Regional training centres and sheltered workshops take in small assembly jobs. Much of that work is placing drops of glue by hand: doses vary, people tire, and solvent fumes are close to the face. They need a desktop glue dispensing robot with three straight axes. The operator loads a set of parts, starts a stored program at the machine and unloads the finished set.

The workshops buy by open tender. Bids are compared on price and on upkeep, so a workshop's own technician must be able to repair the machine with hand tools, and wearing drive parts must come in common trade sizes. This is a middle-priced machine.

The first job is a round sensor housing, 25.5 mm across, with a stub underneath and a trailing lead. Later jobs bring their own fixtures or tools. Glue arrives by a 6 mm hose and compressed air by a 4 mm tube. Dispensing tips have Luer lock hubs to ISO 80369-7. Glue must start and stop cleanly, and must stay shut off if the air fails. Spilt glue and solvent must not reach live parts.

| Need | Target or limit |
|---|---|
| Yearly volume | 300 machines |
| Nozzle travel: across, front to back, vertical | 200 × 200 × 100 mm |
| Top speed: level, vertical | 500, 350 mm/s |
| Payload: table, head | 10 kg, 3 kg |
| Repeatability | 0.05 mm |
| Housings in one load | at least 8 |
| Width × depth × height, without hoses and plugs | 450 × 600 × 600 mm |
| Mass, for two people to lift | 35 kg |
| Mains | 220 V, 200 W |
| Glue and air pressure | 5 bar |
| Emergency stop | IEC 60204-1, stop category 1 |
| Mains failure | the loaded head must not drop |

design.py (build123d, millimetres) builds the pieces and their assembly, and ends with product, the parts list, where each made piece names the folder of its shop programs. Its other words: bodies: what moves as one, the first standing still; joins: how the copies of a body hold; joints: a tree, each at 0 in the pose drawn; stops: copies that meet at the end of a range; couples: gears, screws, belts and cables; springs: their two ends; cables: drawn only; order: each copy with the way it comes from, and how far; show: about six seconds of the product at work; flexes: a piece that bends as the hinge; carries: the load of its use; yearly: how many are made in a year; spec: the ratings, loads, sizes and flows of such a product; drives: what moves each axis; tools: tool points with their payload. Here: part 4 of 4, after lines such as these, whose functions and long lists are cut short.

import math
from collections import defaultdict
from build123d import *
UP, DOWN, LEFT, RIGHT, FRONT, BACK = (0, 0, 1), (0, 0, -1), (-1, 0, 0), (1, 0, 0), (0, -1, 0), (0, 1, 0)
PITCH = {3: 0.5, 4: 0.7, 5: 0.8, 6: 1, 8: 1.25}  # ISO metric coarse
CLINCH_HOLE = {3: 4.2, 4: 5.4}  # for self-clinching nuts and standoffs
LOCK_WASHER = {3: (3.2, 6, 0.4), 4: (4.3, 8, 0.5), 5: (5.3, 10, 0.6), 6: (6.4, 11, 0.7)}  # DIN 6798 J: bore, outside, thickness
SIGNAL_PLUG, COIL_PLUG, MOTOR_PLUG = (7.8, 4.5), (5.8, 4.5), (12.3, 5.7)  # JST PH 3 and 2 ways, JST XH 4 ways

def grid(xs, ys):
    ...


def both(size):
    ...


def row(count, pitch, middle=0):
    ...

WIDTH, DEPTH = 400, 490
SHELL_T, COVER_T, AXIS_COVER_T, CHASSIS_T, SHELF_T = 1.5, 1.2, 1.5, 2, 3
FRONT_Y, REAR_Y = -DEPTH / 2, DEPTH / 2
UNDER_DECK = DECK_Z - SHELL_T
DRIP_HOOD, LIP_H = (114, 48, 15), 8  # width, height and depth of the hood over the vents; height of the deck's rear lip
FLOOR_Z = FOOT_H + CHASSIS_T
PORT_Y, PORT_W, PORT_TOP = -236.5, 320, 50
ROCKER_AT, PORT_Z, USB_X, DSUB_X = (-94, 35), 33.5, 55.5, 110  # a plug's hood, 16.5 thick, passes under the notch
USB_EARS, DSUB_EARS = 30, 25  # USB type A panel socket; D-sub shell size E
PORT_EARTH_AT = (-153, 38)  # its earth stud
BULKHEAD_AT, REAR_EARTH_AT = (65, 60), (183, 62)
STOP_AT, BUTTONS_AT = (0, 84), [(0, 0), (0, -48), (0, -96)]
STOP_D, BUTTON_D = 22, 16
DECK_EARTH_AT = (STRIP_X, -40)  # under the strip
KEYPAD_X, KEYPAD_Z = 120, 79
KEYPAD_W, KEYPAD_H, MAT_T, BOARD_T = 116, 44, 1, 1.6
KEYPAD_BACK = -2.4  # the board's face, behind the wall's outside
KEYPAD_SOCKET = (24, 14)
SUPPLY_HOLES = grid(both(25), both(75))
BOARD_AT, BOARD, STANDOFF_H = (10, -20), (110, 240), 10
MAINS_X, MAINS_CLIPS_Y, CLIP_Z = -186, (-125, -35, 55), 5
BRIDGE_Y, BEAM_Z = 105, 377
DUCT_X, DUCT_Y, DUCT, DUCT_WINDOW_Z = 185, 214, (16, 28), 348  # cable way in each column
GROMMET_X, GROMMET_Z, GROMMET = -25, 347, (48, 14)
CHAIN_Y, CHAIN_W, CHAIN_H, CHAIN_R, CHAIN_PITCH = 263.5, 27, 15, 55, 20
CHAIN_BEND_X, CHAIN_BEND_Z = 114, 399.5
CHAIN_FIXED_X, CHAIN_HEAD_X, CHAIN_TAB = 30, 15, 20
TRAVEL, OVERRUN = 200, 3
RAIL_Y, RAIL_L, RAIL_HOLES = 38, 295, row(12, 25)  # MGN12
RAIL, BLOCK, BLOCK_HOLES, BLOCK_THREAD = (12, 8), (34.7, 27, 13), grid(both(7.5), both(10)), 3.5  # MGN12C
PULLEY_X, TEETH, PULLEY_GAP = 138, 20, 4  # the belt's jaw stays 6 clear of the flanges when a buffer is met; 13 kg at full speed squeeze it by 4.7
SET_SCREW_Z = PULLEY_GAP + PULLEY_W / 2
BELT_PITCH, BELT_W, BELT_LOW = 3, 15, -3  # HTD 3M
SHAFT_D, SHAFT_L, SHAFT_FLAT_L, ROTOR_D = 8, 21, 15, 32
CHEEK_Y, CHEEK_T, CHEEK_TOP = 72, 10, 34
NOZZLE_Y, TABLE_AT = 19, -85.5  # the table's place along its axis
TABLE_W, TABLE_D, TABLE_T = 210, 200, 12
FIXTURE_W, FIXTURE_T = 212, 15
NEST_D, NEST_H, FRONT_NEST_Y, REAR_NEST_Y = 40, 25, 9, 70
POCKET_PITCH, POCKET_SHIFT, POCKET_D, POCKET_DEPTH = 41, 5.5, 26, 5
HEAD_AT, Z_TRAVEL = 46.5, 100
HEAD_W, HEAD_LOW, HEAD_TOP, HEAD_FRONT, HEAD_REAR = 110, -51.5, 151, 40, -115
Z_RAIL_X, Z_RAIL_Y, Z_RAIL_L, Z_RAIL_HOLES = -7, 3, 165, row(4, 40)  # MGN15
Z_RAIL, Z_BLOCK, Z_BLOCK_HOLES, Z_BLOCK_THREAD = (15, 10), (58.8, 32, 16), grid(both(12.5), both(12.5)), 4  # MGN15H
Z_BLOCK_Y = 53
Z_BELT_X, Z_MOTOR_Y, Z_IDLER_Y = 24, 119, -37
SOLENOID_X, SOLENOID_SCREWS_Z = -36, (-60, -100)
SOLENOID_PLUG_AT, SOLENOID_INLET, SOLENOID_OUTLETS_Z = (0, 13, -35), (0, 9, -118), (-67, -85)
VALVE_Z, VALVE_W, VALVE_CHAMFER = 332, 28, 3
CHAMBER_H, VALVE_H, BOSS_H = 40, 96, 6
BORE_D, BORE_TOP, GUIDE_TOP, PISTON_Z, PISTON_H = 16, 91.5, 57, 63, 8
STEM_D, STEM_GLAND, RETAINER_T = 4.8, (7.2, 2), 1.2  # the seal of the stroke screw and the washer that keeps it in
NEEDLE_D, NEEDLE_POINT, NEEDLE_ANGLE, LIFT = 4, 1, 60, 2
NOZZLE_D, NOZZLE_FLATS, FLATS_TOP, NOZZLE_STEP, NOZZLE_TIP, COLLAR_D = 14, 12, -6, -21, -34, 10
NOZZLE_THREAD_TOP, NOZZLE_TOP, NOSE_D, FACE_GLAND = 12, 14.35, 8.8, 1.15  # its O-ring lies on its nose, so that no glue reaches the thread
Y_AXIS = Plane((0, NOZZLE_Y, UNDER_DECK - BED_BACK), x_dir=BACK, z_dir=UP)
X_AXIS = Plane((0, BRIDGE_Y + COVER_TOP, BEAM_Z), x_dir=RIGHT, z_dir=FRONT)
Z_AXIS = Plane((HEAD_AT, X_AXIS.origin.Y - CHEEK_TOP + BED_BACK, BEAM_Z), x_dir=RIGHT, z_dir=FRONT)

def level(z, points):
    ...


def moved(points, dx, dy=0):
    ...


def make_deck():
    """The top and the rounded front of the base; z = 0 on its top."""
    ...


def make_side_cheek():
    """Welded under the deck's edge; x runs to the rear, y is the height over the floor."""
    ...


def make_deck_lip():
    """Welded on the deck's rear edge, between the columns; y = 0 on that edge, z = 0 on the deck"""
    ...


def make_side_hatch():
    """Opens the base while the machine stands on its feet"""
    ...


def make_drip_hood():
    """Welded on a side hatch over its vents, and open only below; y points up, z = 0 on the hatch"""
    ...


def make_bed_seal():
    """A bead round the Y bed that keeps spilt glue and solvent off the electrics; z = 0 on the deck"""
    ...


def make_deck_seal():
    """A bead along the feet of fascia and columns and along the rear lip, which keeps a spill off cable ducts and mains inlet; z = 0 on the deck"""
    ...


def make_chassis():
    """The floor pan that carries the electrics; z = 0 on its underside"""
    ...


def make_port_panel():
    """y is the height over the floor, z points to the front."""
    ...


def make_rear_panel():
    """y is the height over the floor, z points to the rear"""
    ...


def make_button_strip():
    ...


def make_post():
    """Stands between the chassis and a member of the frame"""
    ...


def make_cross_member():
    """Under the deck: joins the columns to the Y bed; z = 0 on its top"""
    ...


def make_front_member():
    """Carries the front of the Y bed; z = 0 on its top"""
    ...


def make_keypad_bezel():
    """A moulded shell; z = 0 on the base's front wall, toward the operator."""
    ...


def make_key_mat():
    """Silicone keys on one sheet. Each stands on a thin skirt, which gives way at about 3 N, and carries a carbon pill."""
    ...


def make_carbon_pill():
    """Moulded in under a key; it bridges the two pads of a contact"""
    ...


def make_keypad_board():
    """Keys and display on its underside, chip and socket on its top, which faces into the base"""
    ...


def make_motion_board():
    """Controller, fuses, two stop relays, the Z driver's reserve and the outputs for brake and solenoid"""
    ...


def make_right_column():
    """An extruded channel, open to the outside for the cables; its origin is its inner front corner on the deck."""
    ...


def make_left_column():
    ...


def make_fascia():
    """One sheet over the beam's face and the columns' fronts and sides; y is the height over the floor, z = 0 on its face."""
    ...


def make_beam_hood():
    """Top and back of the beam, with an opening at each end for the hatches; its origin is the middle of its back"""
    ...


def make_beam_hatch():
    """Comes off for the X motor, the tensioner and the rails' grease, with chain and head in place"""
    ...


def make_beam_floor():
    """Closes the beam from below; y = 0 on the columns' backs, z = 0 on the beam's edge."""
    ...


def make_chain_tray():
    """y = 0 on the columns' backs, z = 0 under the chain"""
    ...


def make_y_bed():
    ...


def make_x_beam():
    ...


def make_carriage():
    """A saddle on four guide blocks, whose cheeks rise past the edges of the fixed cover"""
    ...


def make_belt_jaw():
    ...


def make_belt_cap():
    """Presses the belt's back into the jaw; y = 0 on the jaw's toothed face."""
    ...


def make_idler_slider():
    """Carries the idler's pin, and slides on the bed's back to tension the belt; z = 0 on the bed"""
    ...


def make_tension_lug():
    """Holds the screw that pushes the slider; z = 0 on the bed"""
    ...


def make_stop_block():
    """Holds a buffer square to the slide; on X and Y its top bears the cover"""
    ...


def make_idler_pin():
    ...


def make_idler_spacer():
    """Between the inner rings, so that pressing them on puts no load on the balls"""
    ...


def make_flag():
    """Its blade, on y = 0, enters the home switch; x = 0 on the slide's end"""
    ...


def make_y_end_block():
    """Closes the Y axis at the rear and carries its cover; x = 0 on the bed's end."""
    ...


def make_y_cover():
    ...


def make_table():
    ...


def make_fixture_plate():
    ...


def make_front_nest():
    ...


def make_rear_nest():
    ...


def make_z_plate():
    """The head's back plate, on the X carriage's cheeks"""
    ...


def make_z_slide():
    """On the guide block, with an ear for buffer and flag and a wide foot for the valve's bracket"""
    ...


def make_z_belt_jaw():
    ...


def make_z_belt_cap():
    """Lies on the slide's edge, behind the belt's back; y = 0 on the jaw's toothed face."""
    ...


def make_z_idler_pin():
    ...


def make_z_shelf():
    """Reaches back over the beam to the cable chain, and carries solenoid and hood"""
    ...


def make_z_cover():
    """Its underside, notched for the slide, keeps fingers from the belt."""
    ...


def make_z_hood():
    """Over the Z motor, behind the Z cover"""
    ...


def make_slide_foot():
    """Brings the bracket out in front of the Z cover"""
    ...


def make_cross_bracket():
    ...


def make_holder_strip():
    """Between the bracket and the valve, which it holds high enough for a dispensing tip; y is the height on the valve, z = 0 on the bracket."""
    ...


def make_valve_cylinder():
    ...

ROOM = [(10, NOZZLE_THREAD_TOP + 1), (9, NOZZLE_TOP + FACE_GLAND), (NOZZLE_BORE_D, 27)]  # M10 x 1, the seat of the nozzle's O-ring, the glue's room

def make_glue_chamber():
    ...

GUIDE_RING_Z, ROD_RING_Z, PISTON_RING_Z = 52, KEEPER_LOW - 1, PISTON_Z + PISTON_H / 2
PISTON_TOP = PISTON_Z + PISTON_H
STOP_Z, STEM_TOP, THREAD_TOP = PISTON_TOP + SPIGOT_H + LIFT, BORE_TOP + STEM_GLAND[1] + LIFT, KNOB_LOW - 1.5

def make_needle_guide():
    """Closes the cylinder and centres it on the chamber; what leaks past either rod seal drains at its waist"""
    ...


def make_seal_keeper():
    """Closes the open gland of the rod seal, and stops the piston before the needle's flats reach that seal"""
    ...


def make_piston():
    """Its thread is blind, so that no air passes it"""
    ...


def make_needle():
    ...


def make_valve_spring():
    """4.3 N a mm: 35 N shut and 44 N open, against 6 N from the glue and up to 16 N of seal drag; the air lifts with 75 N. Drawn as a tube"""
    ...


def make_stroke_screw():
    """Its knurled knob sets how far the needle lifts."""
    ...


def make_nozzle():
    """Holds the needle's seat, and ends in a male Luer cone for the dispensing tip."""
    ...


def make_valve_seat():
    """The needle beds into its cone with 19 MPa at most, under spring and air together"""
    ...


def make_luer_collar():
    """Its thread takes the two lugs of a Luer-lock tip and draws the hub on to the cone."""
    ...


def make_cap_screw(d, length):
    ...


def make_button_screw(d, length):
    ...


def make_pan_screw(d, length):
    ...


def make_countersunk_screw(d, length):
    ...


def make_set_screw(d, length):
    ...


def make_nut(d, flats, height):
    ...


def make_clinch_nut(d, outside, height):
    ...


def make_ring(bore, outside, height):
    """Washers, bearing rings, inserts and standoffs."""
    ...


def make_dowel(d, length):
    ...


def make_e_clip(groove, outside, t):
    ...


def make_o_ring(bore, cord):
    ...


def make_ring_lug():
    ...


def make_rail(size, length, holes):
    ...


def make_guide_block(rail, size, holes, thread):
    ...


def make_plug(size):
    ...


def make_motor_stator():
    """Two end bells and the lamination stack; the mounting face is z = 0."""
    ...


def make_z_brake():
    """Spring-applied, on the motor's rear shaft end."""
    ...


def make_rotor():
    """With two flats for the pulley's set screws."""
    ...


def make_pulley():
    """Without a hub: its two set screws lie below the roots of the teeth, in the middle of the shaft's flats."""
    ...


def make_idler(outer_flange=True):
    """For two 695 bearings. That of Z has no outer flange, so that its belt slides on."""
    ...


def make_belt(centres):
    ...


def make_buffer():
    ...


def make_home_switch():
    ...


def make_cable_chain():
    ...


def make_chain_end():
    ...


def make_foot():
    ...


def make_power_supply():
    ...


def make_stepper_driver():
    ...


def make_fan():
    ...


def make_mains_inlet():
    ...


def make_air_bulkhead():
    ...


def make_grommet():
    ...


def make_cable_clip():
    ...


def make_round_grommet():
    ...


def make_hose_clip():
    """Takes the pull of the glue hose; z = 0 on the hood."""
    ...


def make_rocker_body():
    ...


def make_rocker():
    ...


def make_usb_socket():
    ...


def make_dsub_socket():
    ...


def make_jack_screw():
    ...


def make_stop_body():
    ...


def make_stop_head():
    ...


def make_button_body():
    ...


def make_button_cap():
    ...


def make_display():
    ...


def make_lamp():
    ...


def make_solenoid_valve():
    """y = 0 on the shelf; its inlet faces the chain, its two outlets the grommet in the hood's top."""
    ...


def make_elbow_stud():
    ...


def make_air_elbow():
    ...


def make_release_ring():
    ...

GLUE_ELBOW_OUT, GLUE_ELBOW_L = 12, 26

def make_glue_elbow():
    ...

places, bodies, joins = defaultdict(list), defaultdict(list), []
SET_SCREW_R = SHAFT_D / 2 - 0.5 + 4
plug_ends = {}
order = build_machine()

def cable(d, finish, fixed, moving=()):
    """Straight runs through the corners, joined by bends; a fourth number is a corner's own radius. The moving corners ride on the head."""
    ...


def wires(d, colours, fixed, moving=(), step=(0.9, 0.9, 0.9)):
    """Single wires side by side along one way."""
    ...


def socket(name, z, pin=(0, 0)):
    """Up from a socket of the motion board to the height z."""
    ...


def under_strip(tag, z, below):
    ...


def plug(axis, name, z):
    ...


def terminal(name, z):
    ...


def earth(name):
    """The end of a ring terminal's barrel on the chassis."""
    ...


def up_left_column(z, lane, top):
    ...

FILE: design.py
def into_chain(s, lane, k):
    """Along the beam's floor, under the hatch on side s, and out through the grommet as the chain's line number k."""
    x, floor, grommet = GROMMET_X + 17 - 7 * k, (GROMMET_X + s * 85, lane, BEAM_RUN_Z), (GROMMET_X + s * 45, lane, GROMMET_Z)
    return [floor, grommet, (x, lane, GROMMET_Z), (x, CHAIN_LANES[k], GROMMET_Z), (CHAIN_FIXED_X - 4, CHAIN_LANES[k], CHAIN_BEND_Z - CHAIN_R)]


def out_of_chain(k, x):
    turn, lane = CHAIN_BEND_X + CHAIN_R, CHAIN_LANES[k]
    return [(turn, lane, CHAIN_BEND_Z - CHAIN_R, CHAIN_R), (turn, lane, CHAIN_BEND_Z + CHAIN_R, CHAIN_R), (x, lane, CHAIN_BEND_Z + CHAIN_R)]


def up_to(lead, dx, dy):
    """Under the shelf, up through a grommet that lies dx and dy beside a plug, and into the plug."""
    x, y, z = plug_ends[lead]
    return [(x + dx, 222, UNDER_SHELF), (x + dx, y + dy, UNDER_SHELF), (x + dx, y + dy, z), (x, y, z)][:3 + bool(dx or dy)]


SENSOR_WIRES = ("brown", "black", "blue")
CHAIN_LANES, BEAM_RUN_Z, UNDER_SHELF, LUG_Z = (256, 260.5, 264, 267.5, 271.3), 326, 451, FLOOR_Z + 2.9
INLET_END, ROCKER_END, (ROCKER_X, ROCKER_Z) = REAR_Y - 48, PORT_Y - SHELL_T + 27, ROCKER_AT
X_HOME, Y_HOME, X_MOTOR_END, Y_MOTOR_END, BRAKE_END = (Vector(plug_ends[lead]) for lead in ("X home", "Y home", "X motor", "Y motor", "brake"))
AIR_END = (places["Solenoid valve"][0] * Pos(SOLENOID_INLET)).position

# Rails
#   220 V AC, 1 A: fused, filtered inlet -> rocker -> supply; earth to a stud of its own on the galvanised chassis, and from four more to supply, rear panel, port panel and deck
#   24 V, 8.8 A from the supply to the motion board, which fuses each branch: logic 1 A, fan 0.5 A, stop loop A 0.75 A, stop loop B 0.5 A, each driver 3 A
#   24 V drives, 6 A at most, through two relays in series; the first charges the drivers through 22 ohms before the second closes.
#     The controller reads the volts before, between and behind them, and does not start with a welded contact
#   5 V, 1 A from the board's step-down converter, through a 1.1 A resettable fuse: driver inputs, home switches, keypad, USB stick, pendant;  3.3 V, 0.2 A: controller, flash, RS-232
# Loads and inputs
#   X, Y and Z motors (2.8 A): one 4.2 A driver each, by a 4 x 0.33 mm2 (AWG 22) cable; step, direction and enable from the board's "step" sockets
#   Z brake (0.3 A, on loop A) and air solenoid (0.05 A, on loop B): MOSFET outputs "brake" and "solenoid", 2 x 0.25 mm2 through the chain. A 33 V Zener diode sets the brake in about 20 ms
#   Mushroom: two closed contacts on "stop", one in each loop. Brake and solenoid drop at once; each loop's relay follows 0.2 s later, when the axes stand (IEC 60204-1, stop category 1)
#   Mains off: at 22.5 V the controller drops the brake and switches X and Y off; 14.6 mF keep the Z driver above its 20 V for 38 ms more, at 0.95 A
#   Home switches: inputs "X home", "Y home", "Z home", 3 x 0.14 mm2; those of X and Z climb the left column, apart from the motor cables in the right one
#   White, red and green buttons, keypad, USB and pendant sockets and the fan: the sockets of their names
#   Air, 0.5 MPa: bulkhead -> 4 mm tube -> solenoid; its outlets face a grommet in the Z hood's top, from which the valve's two tubes arch over the Z cover
cables = [
    cable(2.4, "brown PVC", [(-157, INLET_END, 52), (-157, 170, 52), (MAINS_X, 100, FLOOR_Z + CLIP_Z), (MAINS_X, -162, FLOOR_Z + CLIP_Z),
                             (ROCKER_X - 9, -166, 48), (ROCKER_X - 9, -190, ROCKER_Z), (ROCKER_X - 9, ROCKER_END, ROCKER_Z)]),
    cable(2.4, "brown PVC", [(ROCKER_X + 9, ROCKER_END, ROCKER_Z), (ROCKER_X + 9, -190, ROCKER_Z), (ROCKER_X + 9, -160, 56), (-156, -100, 56), *terminal("L", 56)[::-1]]),
    cable(2.4, "blue PVC", [(-143, INLET_END, 52), (-143, 150, 52), *terminal("N", 52)[::-1]]),
    cable(2.4, "#7fae2a PVC", [(-150, INLET_END, 42), (-150, 180, 42), (-150, 172, LUG_Z), earth("inlet")]),
    cable(2.4, "#7fae2a PVC", [earth("supply"), (-137, 94, LUG_Z), (-137, 82, 48), *terminal("earth", 48)[::-1]]),
    cable(2.4, "#7fae2a PVC", [earth("rear panel"), *[(-REAR_EARTH_AT[0], y, z) for y, z in (
        (190, LUG_Z), (215, 36), (REAR_Y - SHELL_T - 2.9, 36), (REAR_Y - SHELL_T - 2.9, REAR_EARTH_AT[1] - 16))]]),
    cable(2.4, "#7fae2a PVC", [earth("deck"), (85, -175, LUG_Z), (85, -160, 100), (85, DECK_EARTH_AT[1], 100),
                               (120, DECK_EARTH_AT[1], UNDER_DECK - 2.9), (DECK_EARTH_AT[0] - 16, DECK_EARTH_AT[1], UNDER_DECK - 2.9)]),
    cable(2.4, "#7fae2a PVC", [earth("port panel"), (-60, -175, LUG_Z), (-60, -216, LUG_Z), (-124, -216, LUG_Z),
                               (-124, -216, PORT_EARTH_AT[1]), (-124, PORT_Y + 2.9, PORT_EARTH_AT[1]), (PORT_EARTH_AT[0] + 16, PORT_Y + 2.9, PORT_EARTH_AT[1])]),
    cable(3, "black PVC", [*terminal("-V 3", 58), *socket("supply", 58, (2, 0))[::-1]]),
    cable(3, "red PVC", [*terminal("+V 1", 52), *socket("supply", 52, (-2, 0))[::-1]]),
    *[cable(4, "red PVC", [*socket(axis + " power", z), *plug(axis, "power", z)[::-1]]) for axis, z in (("X", 66), ("Z", 61), ("Y", 61))],
    *[cable(3.5, "grey PVC", [*socket(axis + " step", 57), *plug(axis, "step", 57)[::-1]]) for axis in "XZY"],
    cable(5, "black PVC", [*plug("Y", "motor", 64), (68, Y_MOTOR_END.Y, 64), (68, Y_MOTOR_END.Y, 30), (Y_MOTOR_END.X, Y_MOTOR_END.Y, 30), tuple(Y_MOTOR_END)]),
    cable(5, "black PVC", [*plug("X", "motor", 68), (140, -30, 68), (140, 130, 68), (DUCT_X, 180, 68), (DUCT_X, 221, 68), (DUCT_X, 221, X_MOTOR_END.Z),
                           (X_MOTOR_END.X, 221, X_MOTOR_END.Z), tuple(X_MOTOR_END)]),
    cable(5, "black PVC", [*plug("Z", "motor", 76), (DUCT_X, 160, 76), (DUCT_X, 209, 76), (DUCT_X, 209, BEAM_RUN_Z), *into_chain(1, 209, 0)],
          [*out_of_chain(0, plug_ends["Z motor"][0]), *up_to("Z motor", 0, 24)]),
    cable(3, "black PVC", [*socket("brake", 83), *up_left_column(83, 209, BEAM_RUN_Z), *into_chain(-1, 209, 1)],
          [*out_of_chain(1, BRAKE_END.X - 22), (BRAKE_END.X - 22, 222, UNDER_SHELF), (BRAKE_END.X - 22, BRAKE_END.Y - 6, UNDER_SHELF), tuple(BRAKE_END - (22, 0, 0)), tuple(BRAKE_END)]),
    *wires(1.2, SENSOR_WIRES, [*socket("Z home", 91), *up_left_column(91, 213, BEAM_RUN_Z), *into_chain(-1, 213, 2)], [*out_of_chain(2, plug_ends["Z home"][0]), *up_to("Z home", 0, 13)]),
    cable(3, "black PVC", [*socket("solenoid", 87), *up_left_column(87, 217, BEAM_RUN_Z), *into_chain(-1, 217, 3)], [*out_of_chain(3, plug_ends["solenoid"][0]), *up_to("solenoid", 0, 0)]),
    cable(4, "blue PU", [(-BULKHEAD_AT[0], REAR_Y - 20, BULKHEAD_AT[1]), (-BULKHEAD_AT[0], 190, BULKHEAD_AT[1]), *up_left_column(78, 221, BEAM_RUN_Z), *into_chain(-1, 221, 4)],
          [*out_of_chain(4, AIR_END.X - 5), (AIR_END.X, AIR_END.Y + 22, AIR_END.Z), tuple(AIR_END)]),
    *wires(1.2, SENSOR_WIRES, [*socket("X home", 95), *up_left_column(95, 205, X_HOME.Z), (X_HOME.X, 205, X_HOME.Z), tuple(X_HOME)]),
    *wires(1.2, SENSOR_WIRES, [*socket("Y home", 70), (Y_HOME.X, Y_HOME.Y, 70), tuple(Y_HOME)]),
    *[cable(1.6, "yellow PVC", [*socket("stop", 65 + k, (0, 2.5 * k)), *under_strip(moved([tag], *STOP_AT)[0], 65 + k, 42)]) for k, tag in zip(row(4, 1), grid(both(5), both(4)))],
    *[cable(1.4, "#7a4fb0 PVC", [*socket(colour, 76 + s, (0, 1.25 * s)), *under_strip((3 * s, y), 76 + s, 28)])
      for colour, (_, y) in zip(("white", "red", "green"), BUTTONS_AT) for s in both(1)],
    cable(3.5, "grey PVC", [*socket("keypad", KEYPAD_Z + KEYPAD_SOCKET[1]), (40, -215, KEYPAD_Z + KEYPAD_SOCKET[1]), (KEYPAD_X + KEYPAD_SOCKET[0], -215, KEYPAD_Z + KEYPAD_SOCKET[1]),
                            (KEYPAD_X + KEYPAD_SOCKET[0], FRONT_Y - KEYPAD_BACK + BOARD_T + 1, KEYPAD_Z + KEYPAD_SOCKET[1])]),
    cable(3.5, "black PVC", [*socket("USB", 50), (USB_X, -182, PORT_Z), (USB_X, PORT_Y + 29, PORT_Z)]),
    cable(3.5, "black PVC", [*socket("pendant", 56), (80, -200, 45), (DSUB_X, -208, PORT_Z), (DSUB_X, PORT_Y + 12, PORT_Z)]),
    *wires(1.2, ("red", "black"), [*socket("fan", 48), (-48, 0, 48), (-48, 100, 48), (-48, 205, 48), (-27, 210, 48), (-27, REAR_Y - SHELL_T - 15, 48)]),
]


# ---------------------------------------------------------------- parts list

def made(material, finish, *names, **more):
    return {name: {"folder": name.lower().replace(" ", "_"), "material": material, "finish": finish, **more} for name in names}


def bought(name, material, finish, grams=None, threads=None, **more):
    return {"bought": name, "material": material, "finish": finish, **({"grams": grams} if grams else {}), **({"threads": threads} if threads else {}), **more}


def threads(points, way, d, length, male=False, pitch=None):
    return [{"male": male, "d": d, "pitch": pitch or PITCH[d], "from": list(p), "to": [a + length * b for a, b in zip(p, way)]} for p in points]


WHITE, BLACK, ALUMINIUM, STEEL = "#eceef0 paint", "#20262c paint", "anodised aluminium", "stainless steel"
STANDARDS = {"Cap screw": "ISO4762", "Button screw": "ISO7380", "Pan screw": "ISO7045", "Countersunk screw": "ISO10642", "Set screw": "ISO4026", "Tapping screw": "TAPPING",
             "Dowel": "ISO2338", "Nut": "ISO4032", "Thin nut": "ISO4035", "Washer": "ISO7089", "E-clip": "DIN6799", "Insert": "INSERT", "Clinch nut": "CLINCH", "Standoff": "STANDOFF", "O-ring": "ORING"}
MOTOR = "stepper motor NEMA 23, 56 long, shaft 8 x 21 with two flats, 1.2 N m, 2.8 A"
Z_MOTOR = MOTOR + ", with 24 V 7 W power-off brake 1 N m"
GUIDE_12, GUIDE_15 = "linear guide MGN12C, rail 295", "linear guide MGN15H, rail 165"
STOP, BUTTON, POWER = "emergency stop 22 mm, twist release, 2 NC, 24 V 3 A", "push button 16 mm square, 1 NO, 24 V 1 A", "rocker switch KCD3 250 V 15 A"
AIR_ELBOW = "push-in swivel elbow M5 for 4 mm tube, with seal rings"
CHAIN = "cable chain 10 x 21, R55, with end brackets and strain-relief combs"

pieces = {
    **made("steel DC01", WHITE, "Deck", "Side cheek", "Rear panel", "Beam hood", "Beam floor", "Chain tray", "Z cover", "Z hood", "Side hatch", "Beam hatch", "Deck lip", "Drip hood"),
    **made("mild steel S235", WHITE, "Fascia", "Y cover", "Z shelf"),
    **made("steel DC01", BLACK, "Port panel", "Button strip"),
    **made("galvanised steel DX51D", "zinc steel", "Chassis", "Flag"),
    **made("aluminium 6063-T6", WHITE, "Left column", "Right column"),
    **made("aluminium 6063-T6", ALUMINIUM, "Y bed", "X beam"),
    **made("aluminium 6061-T6", ALUMINIUM, "Post", "Cross member", "Front member", "Carriage", "Belt jaw", "Belt cap", "Idler slider", "Tension lug", "Stop block", "Y end block", "Table",
           "Z plate", "Z slide", "Z belt jaw", "Z belt cap", "Slide foot", "Cross bracket"),
    **made("phenolic laminate", "#b9701f plastic", "Fixture plate", "Holder strip"),
    **made("phenolic laminate", "#b86a48 plastic", "Front nest", "Rear nest"),
    **made("alloy steel 42CrMo4", "blackened steel", "Idler pin", "Z idler pin"),
    **made("aluminium 6061-T6", "#c9801e anodised aluminium", "Valve cylinder", threads=threads([(0, 0, VALVE_H + BOSS_H)], DOWN, 6, VALVE_H + BOSS_H - BORE_TOP - STEM_GLAND[1])),
    **made("stainless steel 303", STEEL, "Glue chamber", threads=threads([(0, 0, 0)], UP, 10, ROOM[0][1], pitch=1)),
    **made("stainless steel 303", STEEL, "Stroke screw", threads=threads([(0, 0, STEM_TOP)], UP, 6, THREAD_TOP - STEM_TOP, True)),
    **made("stainless steel 420", STEEL, "Needle", threads=threads([(0, 0, PISTON_Z + 7)], DOWN, 3, 5.7, True)),
    **made("stainless steel 303", STEEL, "Nozzle", threads=threads([(0, 0, NOZZLE_THREAD_TOP)], DOWN, 10, NOZZLE_THREAD_TOP - 2, True, 1)),
    **made("stainless steel 303", STEEL, "Luer collar", "Idler spacer"),
    **made("acetal (POM)", "white plastic", "Valve seat"),
    **made("brass C360", "brass", "Piston", threads=threads([(0, 0, PISTON_Z)], UP, 3, PISTON_H)),
    **made("brass C360", "brass", "Needle guide", "Seal keeper"),
    **made("stainless steel 304", STEEL, "Valve spring"),
    **made("ABS", "#97999c plastic", "Keypad bezel"),
    **made("silicone", "#f4f4f2 plastic", "Key mat"),
    **made("FR4", "green", "Keypad board", "Motion board"),
    **{name: {"bought": f"{STANDARDS[kind]} {size}"} for name in places for kind, _, size in [name.rpartition(" ")] if kind in STANDARDS},
    **{f"Bearing 695 {ring} ring": {"bought": "BEARING 695"} for ring in ("inner", "outer")},
    "Rail": bought(GUIDE_12, "steel", "steel", 190),
    "Guide block": bought(GUIDE_12, "steel", "steel", 34, threads(level(BLOCK[2], BLOCK_HOLES), DOWN, 3, BLOCK_THREAD)),
    "Z rail": bought(GUIDE_15, "steel", "steel", 172),
    "Z guide block": bought(GUIDE_15, "steel", "steel", 92, threads(level(Z_BLOCK[2], Z_BLOCK_HOLES), DOWN, 3, Z_BLOCK_THREAD)),
    "Motor stator": bought(MOTOR, "steel", "#26282b paint", 520),
    "Motor rotor": bought(MOTOR, "steel", "steel", 190),
    "Z motor stator": bought(Z_MOTOR, "steel", "#26282b paint", 520),
    "Z motor rotor": bought(Z_MOTOR, "steel", "steel", 190),
    "Z brake": bought(Z_MOTOR, "steel", "blackened steel", 400),
    "Pulley": bought("timing pulley HTD 3M, 20 teeth, 15 wide, bore 8, without hub, two M3 threads at 90 degrees", "aluminium", "aluminium", 11,
                     threads([(SET_SCREW_R, 0, SET_SCREW_Z)], LEFT, 3, SET_SCREW_R - SHAFT_D / 2) + threads([(0, SET_SCREW_R, SET_SCREW_Z)], FRONT, 3, SET_SCREW_R - SHAFT_D / 2)),
    "Idler": bought("timing idler pulley HTD 3M, 20 teeth, 15 wide", "aluminium", "aluminium", 7),
    "Z idler": bought("timing idler pulley HTD 3M, 20 teeth, 15 wide, with one flange", "aluminium", "aluminium", 6),
    "Belt": bought("timing belt HTD 612-3M-15, steel cords", "rubber", "black rubber", 22),
    "Z belt": bought("timing belt HTD 372-3M-15, steel cords", "rubber", "black rubber", 14),
    "Motor plug": bought("crimp plug JST XH, 4 ways, 3 A", "PA6", "white plastic"),
    "Switch plug": bought("crimp plug JST PH, 3 ways, 2 A", "PA6", "white plastic"),
    "Coil plug": bought("crimp plug JST PH, 2 ways, 2 A", "PA6", "white plastic"),
    "Carbon pill": bought("conductive keypad pill 4 x 0.5, under 100 ohms", "silicone", "black rubber"),
    "Bed seal": bought("bead of solvent-resistant fluorosilicone sealant", "silicone", "#eceef0 plastic"),
    "Deck seal": bought("bead of solvent-resistant fluorosilicone sealant, along the bridge's feet", "silicone", "#eceef0 plastic"),
    "Hose clip": bought("screw-on clip for 6 mm hose", "PA6", "white plastic"),
    "Buffer": bought("rubber buffer 15 x 8, 70 Shore A, with M4 x 10 stud", "rubber", "black rubber", 4, threads([(0, 0, 0)], DOWN, 4, 10, True)),
    "Home switch": bought("slotted optical switch 5 to 24 V 15 mA, NPN", "PC", "black plastic", 1),
    "Cable chain": bought(CHAIN, "PA6", "black plastic", 80),
    "Chain end": bought(CHAIN, "PA6", "black plastic", 3),
    "Cable clip": bought("self-adhesive cable clip 12 x 12 for 3 mm wire", "PA6", "white plastic"),
    "Retainer": bought("large washer ISO 7093 M5, 5.3 x 15 x 1.2", "stainless steel 304", STEEL),
    "Foot": bought("rubber foot 32 x 12 with M8 stud", "rubber", "black rubber", 20, threads([(0, 0, 0)], UP, 8, 14, True)),
    "Power supply": bought("enclosed power supply 220 V AC to 24 V 8.8 A 200 W", "aluminium", "aluminium", 660, threads(level(0, SUPPLY_HOLES), UP, 4, 5)),
    "Stepper driver": bought("microstepping driver 20 to 50 V 4.2 A", "aluminium", "#1d2024 paint", 230),
    "Fan": bought("fan 60 x 15, 24 V 2 W", "PBT-GF30", "black plastic", 30),
    "Mains inlet": bought("mains inlet IEC C14 250 V 6 A with filter and 3.15 A fuse", "PA6", "black plastic", 60),
    "Earth stud": {"bought": "STUD M4x12"},
    "Lock washer": bought("serrated lock washer DIN 6798 A 4.3, for the earth stud", "spring steel", "zinc steel"),
    **{f"Lock washer M{m}": bought(f"serrated lock washer DIN 6798 J {bore}", "spring steel", "zinc steel") for m, (bore, *_) in LOCK_WASHER.items()},
    "Earth lug": bought("crimp ring terminal M4", "copper", "tin", 1),
    "Round grommet": bought("grommet for a 20 mm hole in 3 mm sheet", "rubber", "black rubber"),
    "Air bulkhead": bought("push-in bulkhead union M12 x 1 for 4 mm tube", "brass", "nickel", 18, threads([(0, 0, 0)], DOWN, 12, 12, True, 1)),
    "Bulkhead nut": bought("panel nut M12 x 1", "brass", "nickel", 2, threads([(0, 0, 0)], UP, 12, 4, pitch=1)),
    "Grommet": bought("oval grommet 48 x 14", "rubber", "black rubber"),
    "Power switch": bought(POWER, "PA6", "black plastic", 7),
    "Rocker": bought(POWER, "PC", "#d02a26 plastic"),
    "USB socket": bought("USB type A panel socket 5 V with lead", "PVC", "#b9bcc0 plastic", 8, threads(level(0, grid(both(USB_EARS / 2), [0])), DOWN, 3, 7)),
    "Pendant socket": bought("D-sub 9 socket with threaded flange", "steel", "nickel", 8, threads(level(0, grid(both(DSUB_EARS / 2), [0])), DOWN, 3, 4)),
    "Jack screw": bought("D-sub jack screw M3", "brass", "nickel", None, threads([(0, 0, 0)], DOWN, 3, 5.5, True)),
    "Stop switch": bought(STOP, "PA6", "black plastic", 25, threads([(0, 0, 0)], DOWN, STOP_D, 16, True, 1.5)),
    "Stop mushroom": bought(STOP, "PC", "#e03030 plastic", 12),
    "Stop nut": bought("panel nut M22 x 1.5", "PA6", "black plastic", None, threads([(0, 0, 0)], UP, STOP_D, 4, pitch=1.5)),
    "Push button": bought(BUTTON, "PA6", "black plastic", 7, threads([(0, 0, 0)], DOWN, BUTTON_D, 12, True, 1)),
    "White cap": bought(BUTTON, "PC", "white plastic"),
    "Red cap": bought(BUTTON, "PC", "#b8303a plastic"),
    "Green cap": bought(BUTTON, "PC", "#2fa57e plastic"),
    "Button nut": bought("panel nut M16 x 1", "PA6", "black plastic", None, threads([(0, 0, 0)], UP, BUTTON_D, 3, pitch=1)),
    "Display": bought("three-digit LED display 0.4 inch, 2 V 10 mA", "PC", "#2e2f33 plastic", 4),
    "Lamp": bought("red LED 3 mm on a spacer, 2 V 5 mA", "PC", "#6a3030 plastic"),
    "Solenoid valve": bought("5/2 air solenoid valve 24 V 1 W, 0.7 MPa, with 4 mm push-in ports", "aluminium", "#c9ccd0 paint", 70, threads([(0, 0, z) for z in SOLENOID_SCREWS_Z], BACK, 3, 7)),
    "Elbow stud": bought(AIR_ELBOW, "brass", "nickel", None, threads([(0, 0, 0)], DOWN, 5, 4, True)),
    "Air elbow": bought(AIR_ELBOW, "PBT-GF30", "#1c2436 plastic"),
    "Release ring": bought(AIR_ELBOW, "acetal (POM)", "#6f8fe6 plastic"),
    "Glue elbow": bought("compression elbow M10 x 1 taper for 6 mm tube, with thread sealant", "PP", "#4f78dc plastic", None, threads([(0, 0, 0)], DOWN, 10, 5.5, True, 1)),
}


def hinge(name, on, plane, spot):
    return {"name": name, "type": "hinge", "on": on, "moves": name, "at": list(plane.from_local_coords(spot)), "axis": list(plane.z_dir)}


def belt_drive(axis, degrees_per_mm, pulley, idler, jaw, belt):
    return [{"follows": axis + " rotor", "drive": axis, "ratio": degrees_per_mm, "between": [pulley, jaw], "belt": belt},
            {"follows": axis + " idler", "drive": axis + " rotor", "between": [idler, pulley], "belt": belt}]


def dose(pocket, count, nest_y):
    """To a pocket, down as far as a tip of 23 allows, open the needle, shut it, and up."""
    x = row(count, POCKET_PITCH, POCKET_SHIFT)[pocket]
    return [{"move": {"X": x - HEAD_AT, "Y": -TABLE_AT - nest_y}, "seconds": 0.6}, {"move": {"Z": -64}, "seconds": 0.4},
            {"move": {"needle": LIFT}, "seconds": 0.15}, {"move": {"needle": 0}, "seconds": 0.15}, {"move": {"Z": 0}, "seconds": 0.4}]


def in_valve(x, y, z):
    return [HEAD_AT + x, NOZZLE_Y + y, VALVE_Z + z]


def copies(name, piece):
    return [spot * piece for spot in places[name]]


if __name__ == "__main__":
    assembly = Compound(children=[
        *copies("Deck", make_deck()),  # Deck
        *copies("Side cheek", make_side_cheek()),  # Side cheek
        *copies("Side hatch", make_side_hatch()),  # Side hatch
        *copies("Deck lip", make_deck_lip()),  # Deck lip
        *copies("Drip hood", make_drip_hood()),  # Drip hood
        *copies("Keypad bezel", make_keypad_bezel()),  # Keypad bezel
        *copies("Key mat", make_key_mat()),  # Key mat
        *copies("Keypad board", make_keypad_board()),  # Keypad board
        *copies("Cross member", make_cross_member()),  # Cross member
        *copies("Post", make_post()),  # Post
        *copies("Left column", make_left_column()),  # Left column
        *copies("Right column", make_right_column()),  # Right column
        *copies("Y bed", make_y_bed()),  # Y bed
        *copies("Idler slider", make_idler_slider()),  # Idler slider
        *copies("Idler pin", make_idler_pin()),  # Idler pin
        *copies("Idler spacer", make_idler_spacer()),  # Idler spacer
        *copies("Tension lug", make_tension_lug()),  # Tension lug
        *copies("Belt jaw", make_belt_jaw()),  # Belt jaw
        *copies("Belt cap", make_belt_cap()),  # Belt cap
        *copies("Carriage", make_carriage()),  # Carriage
        *copies("Flag", make_flag()),  # Flag
        *copies("Stop block", make_stop_block()),  # Stop block
        *copies("Y end block", make_y_end_block()),  # Y end block
        *copies("Front member", make_front_member()),  # Front member
        *copies("Y cover", make_y_cover()),  # Y cover
        *copies("X beam", make_x_beam()),  # X beam
        *copies("Beam floor", make_beam_floor()),  # Beam floor
        *copies("Beam hood", make_beam_hood()),  # Beam hood
        *copies("Beam hatch", make_beam_hatch()),  # Beam hatch
        *copies("Fascia", make_fascia()),  # Fascia
        *copies("Chain tray", make_chain_tray()),  # Chain tray
        *copies("Button strip", make_button_strip()),  # Button strip
        *copies("Z plate", make_z_plate()),  # Z plate
        *copies("Z idler pin", make_z_idler_pin()),  # Z idler pin
        *copies("Z shelf", make_z_shelf()),  # Z shelf
        *copies("Z slide", make_z_slide()),  # Z slide
        *copies("Z belt jaw", make_z_belt_jaw()),  # Z belt jaw
        *copies("Z belt cap", make_z_belt_cap()),  # Z belt cap
        *copies("Z hood", make_z_hood()),  # Z hood
        *copies("Z cover", make_z_cover()),  # Z cover
        *copies("Slide foot", make_slide_foot()),  # Slide foot
        *copies("Valve cylinder", make_valve_cylinder()),  # Valve cylinder
        *copies("Stroke screw", make_stroke_screw()),  # Stroke screw
        *copies("Valve spring", make_valve_spring()),  # Valve spring
        *copies("Piston", make_piston()),  # Piston
        *copies("Needle", make_needle()),  # Needle
        *copies("Needle guide", make_needle_guide()),  # Needle guide
        *copies("Seal keeper", make_seal_keeper()),  # Seal keeper
        *copies("Glue chamber", make_glue_chamber()),  # Glue chamber
        *copies("Nozzle", make_nozzle()),  # Nozzle
        *copies("Valve seat", make_valve_seat()),  # Valve seat
        *copies("Luer collar", make_luer_collar()),  # Luer collar
        *copies("Holder strip", make_holder_strip()),  # Holder strip
        *copies("Cross bracket", make_cross_bracket()),  # Cross bracket
        *copies("Table", make_table()),  # Table
        *copies("Fixture plate", make_fixture_plate()),  # Fixture plate
        *copies("Front nest", make_front_nest()),  # Front nest
        *copies("Rear nest", make_rear_nest()),  # Rear nest
        *copies("Chassis", make_chassis()),  # Chassis
        *copies("Motion board", make_motion_board()),  # Motion board
        *copies("Port panel", make_port_panel()),  # Port panel
        *copies("Rear panel", make_rear_panel()),  # Rear panel
        *copies("Earth stud", make_dowel(4, 12)),  # Earth stud
        *copies("Lock washer", make_ring(4.3, 8, 0.5)),  # Lock washer
        *copies("Earth lug", make_ring_lug()),  # Earth lug
        *copies("Carbon pill", make_carbon_pill()),  # Carbon pill
        *copies("Bed seal", make_bed_seal()),  # Bed seal
        *copies("Deck seal", make_deck_seal()),  # Deck seal
        *copies("Hose clip", make_hose_clip()),  # Hose clip
        *copies("Motor plug", make_plug(MOTOR_PLUG)),  # Motor plug
        *copies("Switch plug", make_plug(SIGNAL_PLUG)),  # Switch plug
        *copies("Coil plug", make_plug(COIL_PLUG)),  # Coil plug
        *copies("Display", make_display()),  # Display
        *copies("Lamp", make_lamp()),  # Lamp
        *copies("Rail", make_rail(RAIL, RAIL_L, RAIL_HOLES)),  # Rail
        *copies("Guide block", make_guide_block(RAIL, BLOCK, BLOCK_HOLES, BLOCK_THREAD)),  # Guide block
        *copies("Motor stator", make_motor_stator()),  # Motor stator
        *copies("Motor rotor", make_rotor()),  # Motor rotor
        *copies("Pulley", make_pulley()),  # Pulley
        *copies("Idler", make_idler()),  # Idler
        *copies("Belt", make_belt(2 * PULLEY_X)),  # Belt
        *copies("Buffer", make_buffer()),  # Buffer
        *copies("Home switch", make_home_switch()),  # Home switch
        *copies("Grommet", make_grommet()),  # Grommet
        *copies("Stop switch", make_stop_body()),  # Stop switch
        *copies("Stop mushroom", make_stop_head()),  # Stop mushroom
        *copies("Stop nut", make_nut(STOP_D, 27, 4)),  # Stop nut
        *copies("Push button", make_button_body()),  # Push button
        *copies("White cap", make_button_cap()),  # White cap
        *copies("Red cap", make_button_cap()),  # Red cap
        *copies("Green cap", make_button_cap()),  # Green cap
        *copies("Button nut", make_nut(BUTTON_D, 19, 3)),  # Button nut
        *copies("Z rail", make_rail(Z_RAIL, Z_RAIL_L, Z_RAIL_HOLES)),  # Z rail
        *copies("Z guide block", make_guide_block(Z_RAIL, Z_BLOCK, Z_BLOCK_HOLES, Z_BLOCK_THREAD)),  # Z guide block
        *copies("Round grommet", make_round_grommet()),  # Round grommet
        *copies("Solenoid valve", make_solenoid_valve()),  # Solenoid valve
        *copies("Z motor stator", make_motor_stator()),  # Z motor stator
        *copies("Z motor rotor", make_rotor()),  # Z motor rotor
        *copies("Z brake", make_z_brake()),  # Z brake
        *copies("Z idler", make_idler(outer_flange=False)),  # Z idler
        *copies("Z belt", make_belt(Z_MOTOR_Y - Z_IDLER_Y)),  # Z belt
        *copies("Cable chain", make_cable_chain()),  # Cable chain
        *copies("Chain end", make_chain_end()),  # Chain end
        *copies("Retainer", make_ring(5.3, 15, RETAINER_T)),  # Retainer
        *copies("Elbow stud", make_elbow_stud()),  # Elbow stud
        *copies("Air elbow", make_air_elbow()),  # Air elbow
        *copies("Release ring", make_release_ring()),  # Release ring
        *copies("Glue elbow", make_glue_elbow()),  # Glue elbow
        *copies("Cable clip", make_cable_clip()),  # Cable clip
        *copies("Foot", make_foot()),  # Foot
        *copies("Power supply", make_power_supply()),  # Power supply
        *copies("Stepper driver", make_stepper_driver()),  # Stepper driver
        *copies("Power switch", make_rocker_body()),  # Power switch
        *copies("Rocker", make_rocker()),  # Rocker
        *copies("USB socket", make_usb_socket()),  # USB socket
        *copies("Pendant socket", make_dsub_socket()),  # Pendant socket
        *copies("Jack screw", make_jack_screw()),  # Jack screw
        *copies("Fan", make_fan()),  # Fan
        *copies("Mains inlet", make_mains_inlet()),  # Mains inlet
        *copies("Air bulkhead", make_air_bulkhead()),  # Air bulkhead
        *copies("Bulkhead nut", make_nut(12, 14, 4)),  # Bulkhead nut
        *copies("Bearing 695 inner ring", make_ring(5, 7.6, 4)),  # Bearing 695 inner ring
        *copies("Bearing 695 outer ring", make_ring(8.1, 13, 4)),  # Bearing 695 outer ring
        *copies("Button screw M3x8", make_button_screw(3, 8)),  # Button screw M3x8
        *copies("Button screw M4x5", make_button_screw(4, 5)),  # Button screw M4x5
        *copies("Button screw M4x8", make_button_screw(4, 8)),  # Button screw M4x8
        *copies("Button screw M6x12", make_button_screw(6, 12)),  # Button screw M6x12
        *copies("Cap screw M3x8", make_cap_screw(3, 8)),  # Cap screw M3x8
        *copies("Cap screw M3x10", make_cap_screw(3, 10)),  # Cap screw M3x10
        *copies("Cap screw M3x12", make_cap_screw(3, 12)),  # Cap screw M3x12
        *copies("Cap screw M3x16", make_cap_screw(3, 16)),  # Cap screw M3x16
        *copies("Cap screw M3x35", make_cap_screw(3, 35)),  # Cap screw M3x35
        *copies("Cap screw M4x12", make_cap_screw(4, 12)),  # Cap screw M4x12
        *copies("Cap screw M4x14", make_cap_screw(4, 14)),  # Cap screw M4x14
        *copies("Cap screw M4x16", make_cap_screw(4, 16)),  # Cap screw M4x16
        *copies("Cap screw M4x20", make_cap_screw(4, 20)),  # Cap screw M4x20
        *copies("Cap screw M4x25", make_cap_screw(4, 25)),  # Cap screw M4x25
        *copies("Cap screw M5x12", make_cap_screw(5, 12)),  # Cap screw M5x12
        *copies("Cap screw M5x20", make_cap_screw(5, 20)),  # Cap screw M5x20
        *copies("Cap screw M6x16", make_cap_screw(6, 16)),  # Cap screw M6x16
        *copies("Cap screw M6x25", make_cap_screw(6, 25)),  # Cap screw M6x25
        *copies("Clinch nut M3", make_clinch_nut(3, 6.3, 1.5)),  # Clinch nut M3
        *copies("Clinch nut M4", make_clinch_nut(4, 7.9, 2)),  # Clinch nut M4
        *copies("Countersunk screw M3x8", make_countersunk_screw(3, 8)),  # Countersunk screw M3x8
        *copies("Countersunk screw M3x10", make_countersunk_screw(3, 10)),  # Countersunk screw M3x10
        *copies("Dowel 4x12", make_dowel(4, 12)),  # Dowel 4x12
        *copies("Dowel 4x16", make_dowel(4, 16)),  # Dowel 4x16
        *copies("Dowel 4x30", make_dowel(4, 30)),  # Dowel 4x30
        *copies("E-clip 4", make_e_clip(4, 9, 0.7)),  # E-clip 4
        *copies("Insert M3x4", make_ring(3, 4, -4)),  # Insert M3x4
        *copies("Lock washer M3", make_ring(*LOCK_WASHER[3])),  # Lock washer M3
        *copies("Lock washer M4", make_ring(*LOCK_WASHER[4])),  # Lock washer M4
        *copies("Lock washer M5", make_ring(*LOCK_WASHER[5])),  # Lock washer M5
        *copies("Lock washer M6", make_ring(*LOCK_WASHER[6])),  # Lock washer M6
        *copies("Nut M3", make_nut(3, 5.5, 2.4)),  # Nut M3
        *copies("Nut M4", make_nut(4, 7, 3.2)),  # Nut M4
        *copies("Nut M8", make_nut(8, 13, 6.8)),  # Nut M8
        *copies("O-ring 4x1.5", make_o_ring(4, 1.5)),  # O-ring 4x1.5
        *copies("O-ring 4.5x1.5", make_o_ring(4.5, 1.5)),  # O-ring 4.5x1.5
        *copies("O-ring 6x1.5", make_o_ring(6, 1.5)),  # O-ring 6x1.5
        *copies("O-ring 13x1.5", make_o_ring(13, 1.5)),  # O-ring 13x1.5
        *copies("O-ring 14x1.5", make_o_ring(14, 1.5)),  # O-ring 14x1.5
        *copies("Pan screw M3x5", make_pan_screw(3, 5)),  # Pan screw M3x5
        *copies("Pan screw M3x6", make_pan_screw(3, 6)),  # Pan screw M3x6
        *copies("Pan screw M3x8", make_pan_screw(3, 8)),  # Pan screw M3x8
        *copies("Pan screw M4x6", make_pan_screw(4, 6)),  # Pan screw M4x6
        *copies("Pan screw M4x8", make_pan_screw(4, 8)),  # Pan screw M4x8
        *copies("Pan screw M4x10", make_pan_screw(4, 10)),  # Pan screw M4x10
        *copies("Set screw M3x4", make_set_screw(3, 4)),  # Set screw M3x4
        *copies("Set screw M4x30", make_set_screw(4, 30)),  # Set screw M4x30
        *copies("Standoff M3x10", make_ring(3, CLINCH_HOLE[3], STANDOFF_H)),  # Standoff M3x10
        *copies("Tapping screw 2.9x8", make_pan_screw(2.9, 8)),  # Tapping screw 2.9x8
        *copies("Tapping screw 3.9x9.5", make_pan_screw(3.9, 9.5)),  # Tapping screw 3.9x9.5
        *copies("Thin nut M6", make_nut(6, 10, 3)),  # Thin nut M6
        *copies("Washer M4", make_ring(4.3, 9, 0.8)),  # Washer M4
    ])

GLUE_INLET = [round(v, 1) for v in (places["Glue elbow"][0] * Pos(0, GLUE_ELBOW_L - 3, GLUE_ELBOW_OUT)).position]

product = {
    "name": "Three-axis desktop glue dispensing robot",
    "yearly": 300,
    "pieces": pieces,
    "bodies": {"frame": [], **{name: names for name, names in bodies.items() if name != "frame"}},
    "joins": joins,
    "joints": [
        {"name": "Y", "type": "slide", "on": "frame", "moves": "table", "at": list(Y_AXIS.from_local_coords((TABLE_AT, 0, 5))), "axis": BACK, "range": [-TRAVEL / 2 - TABLE_AT, TRAVEL / 2 - TABLE_AT]},
        {"name": "X", "type": "slide", "on": "frame", "moves": "head", "at": list(X_AXIS.from_local_coords((HEAD_AT, 0, 5))), "axis": RIGHT, "range": [-TRAVEL / 2 - HEAD_AT, TRAVEL / 2 - HEAD_AT],
         "flexes": "Cable chain-1"},
        # The bare nozzle hangs 126.5 above the bare table, so that Z keeps its whole stroke with a tip of up to 26.5 beyond the nozzle.
        {"name": "Z", "type": "slide", "on": "head", "moves": "slide", "at": list(Z_AXIS.from_local_coords((Z_RAIL_X, Z_BLOCK_Y, 7))), "axis": UP, "range": [-Z_TRAVEL, 0]},
        {"name": "needle", "type": "slide", "on": "slide", "moves": "needle", "at": in_valve(0, 0, PISTON_RING_Z), "axis": UP, "range": [0, LIFT]},
        hinge("Y rotor", "frame", Y_AXIS, (PULLEY_X, 0, -30)), hinge("Y idler", "frame", Y_AXIS, (-PULLEY_X, 0, 4.5)),
        hinge("X rotor", "frame", X_AXIS, (PULLEY_X, 0, -30)), hinge("X idler", "frame", X_AXIS, (-PULLEY_X, 0, 4.5)),
        hinge("Z rotor", "head", Z_AXIS, (Z_BELT_X, Z_MOTOR_Y, -30)), hinge("Z idler", "head", Z_AXIS, (Z_BELT_X, Z_IDLER_Y, 8)),
    ],
    "stops": [{"joint": "needle", "at": 0, "between": ["Needle-1", "Valve seat-1"]}, {"joint": "needle", "at": LIFT, "between": ["Piston-1", "Stroke screw-1"]}],
    "couples": [*belt_drive("Y", 360 / (TEETH * BELT_PITCH), "Pulley-1", "Idler-1", "Belt jaw-1", "Belt-1"),
                *belt_drive("X", 360 / (TEETH * BELT_PITCH), "Pulley-2", "Idler-2", "Belt jaw-2", "Belt-2"),
                *belt_drive("Z", -360 / (TEETH * BELT_PITCH), "Pulley-3", "Z idler-1", "Z belt jaw-1", "Z belt-1")],

    "springs": [{"copy": "Valve spring-1", "from": ["needle", in_valve(0, 0, PISTON_TOP)], "to": ["slide", in_valve(0, 0, BORE_TOP - RETAINER_T)]}],
    # Peak: the holding torque over the pulley's pitch radius; rated: what the motor keeps at the axis' speed (500 rpm on X and Y, 350 on Z).
    "drives": [{"joint": "Y", "by": ["Motor stator-1", "Motor rotor-1"], "rated": 60, "peak": 125, "speed": 500},
               {"joint": "X", "by": ["Motor stator-2", "Motor rotor-2"], "rated": 60, "peak": 125, "speed": 500},
               {"joint": "Z", "by": ["Z motor stator-1", "Z motor rotor-1"], "rated": 80, "peak": 125, "speed": 350, "brake": True},
               # 0.4 and 0.5 MPa under the piston; the two tubes from the solenoid to the cylinder's elbows go on at set-up and are not drawn
               {"joint": "needle", "by": ["Valve cylinder-1", "Piston-1"], "rated": 75, "peak": 94, "speed": 100}],
    "tools": [{"on": "Nozzle-1", "at": in_valve(0, 0, NOZZLE_TIP), "payload_kg": 3},
              {"on": "Fixture plate-1", "at": [0, NOZZLE_Y + TABLE_AT, Y_AXIS.origin.Z + CHEEK_TOP + TABLE_T + FIXTURE_T], "payload_kg": 10}],
    "carries": [{"on": ["Fixture plate-1"], "newtons": 100}, {"on": ["Cross bracket-1"], "newtons": 30}],
    "cables": cables,
    "order": order,
    "show": [*dose(0, 5, FRONT_NEST_Y), *dose(4, 5, FRONT_NEST_Y), *dose(0, 4, REAR_NEST_Y), *dose(2, 4, REAR_NEST_Y), {"move": {"X": 0, "Y": 0}, "seconds": 0.6}],
    "spec": {"grams": 30000,
             "size": [WIDTH + 2 * (COVER_T + DRIP_HOOD[2]), None, BEAM_Z + HEAD_TOP], "volts": 220, "watts": 200,
             "flows": [{"of": "glue", "bar": 5, "in": GLUE_INLET, "out": in_valve(0, 0, NOZZLE_TIP + 2), "open": {"needle": LIFT}, "shut": {"needle": 0}, "bore": 1}]},
}
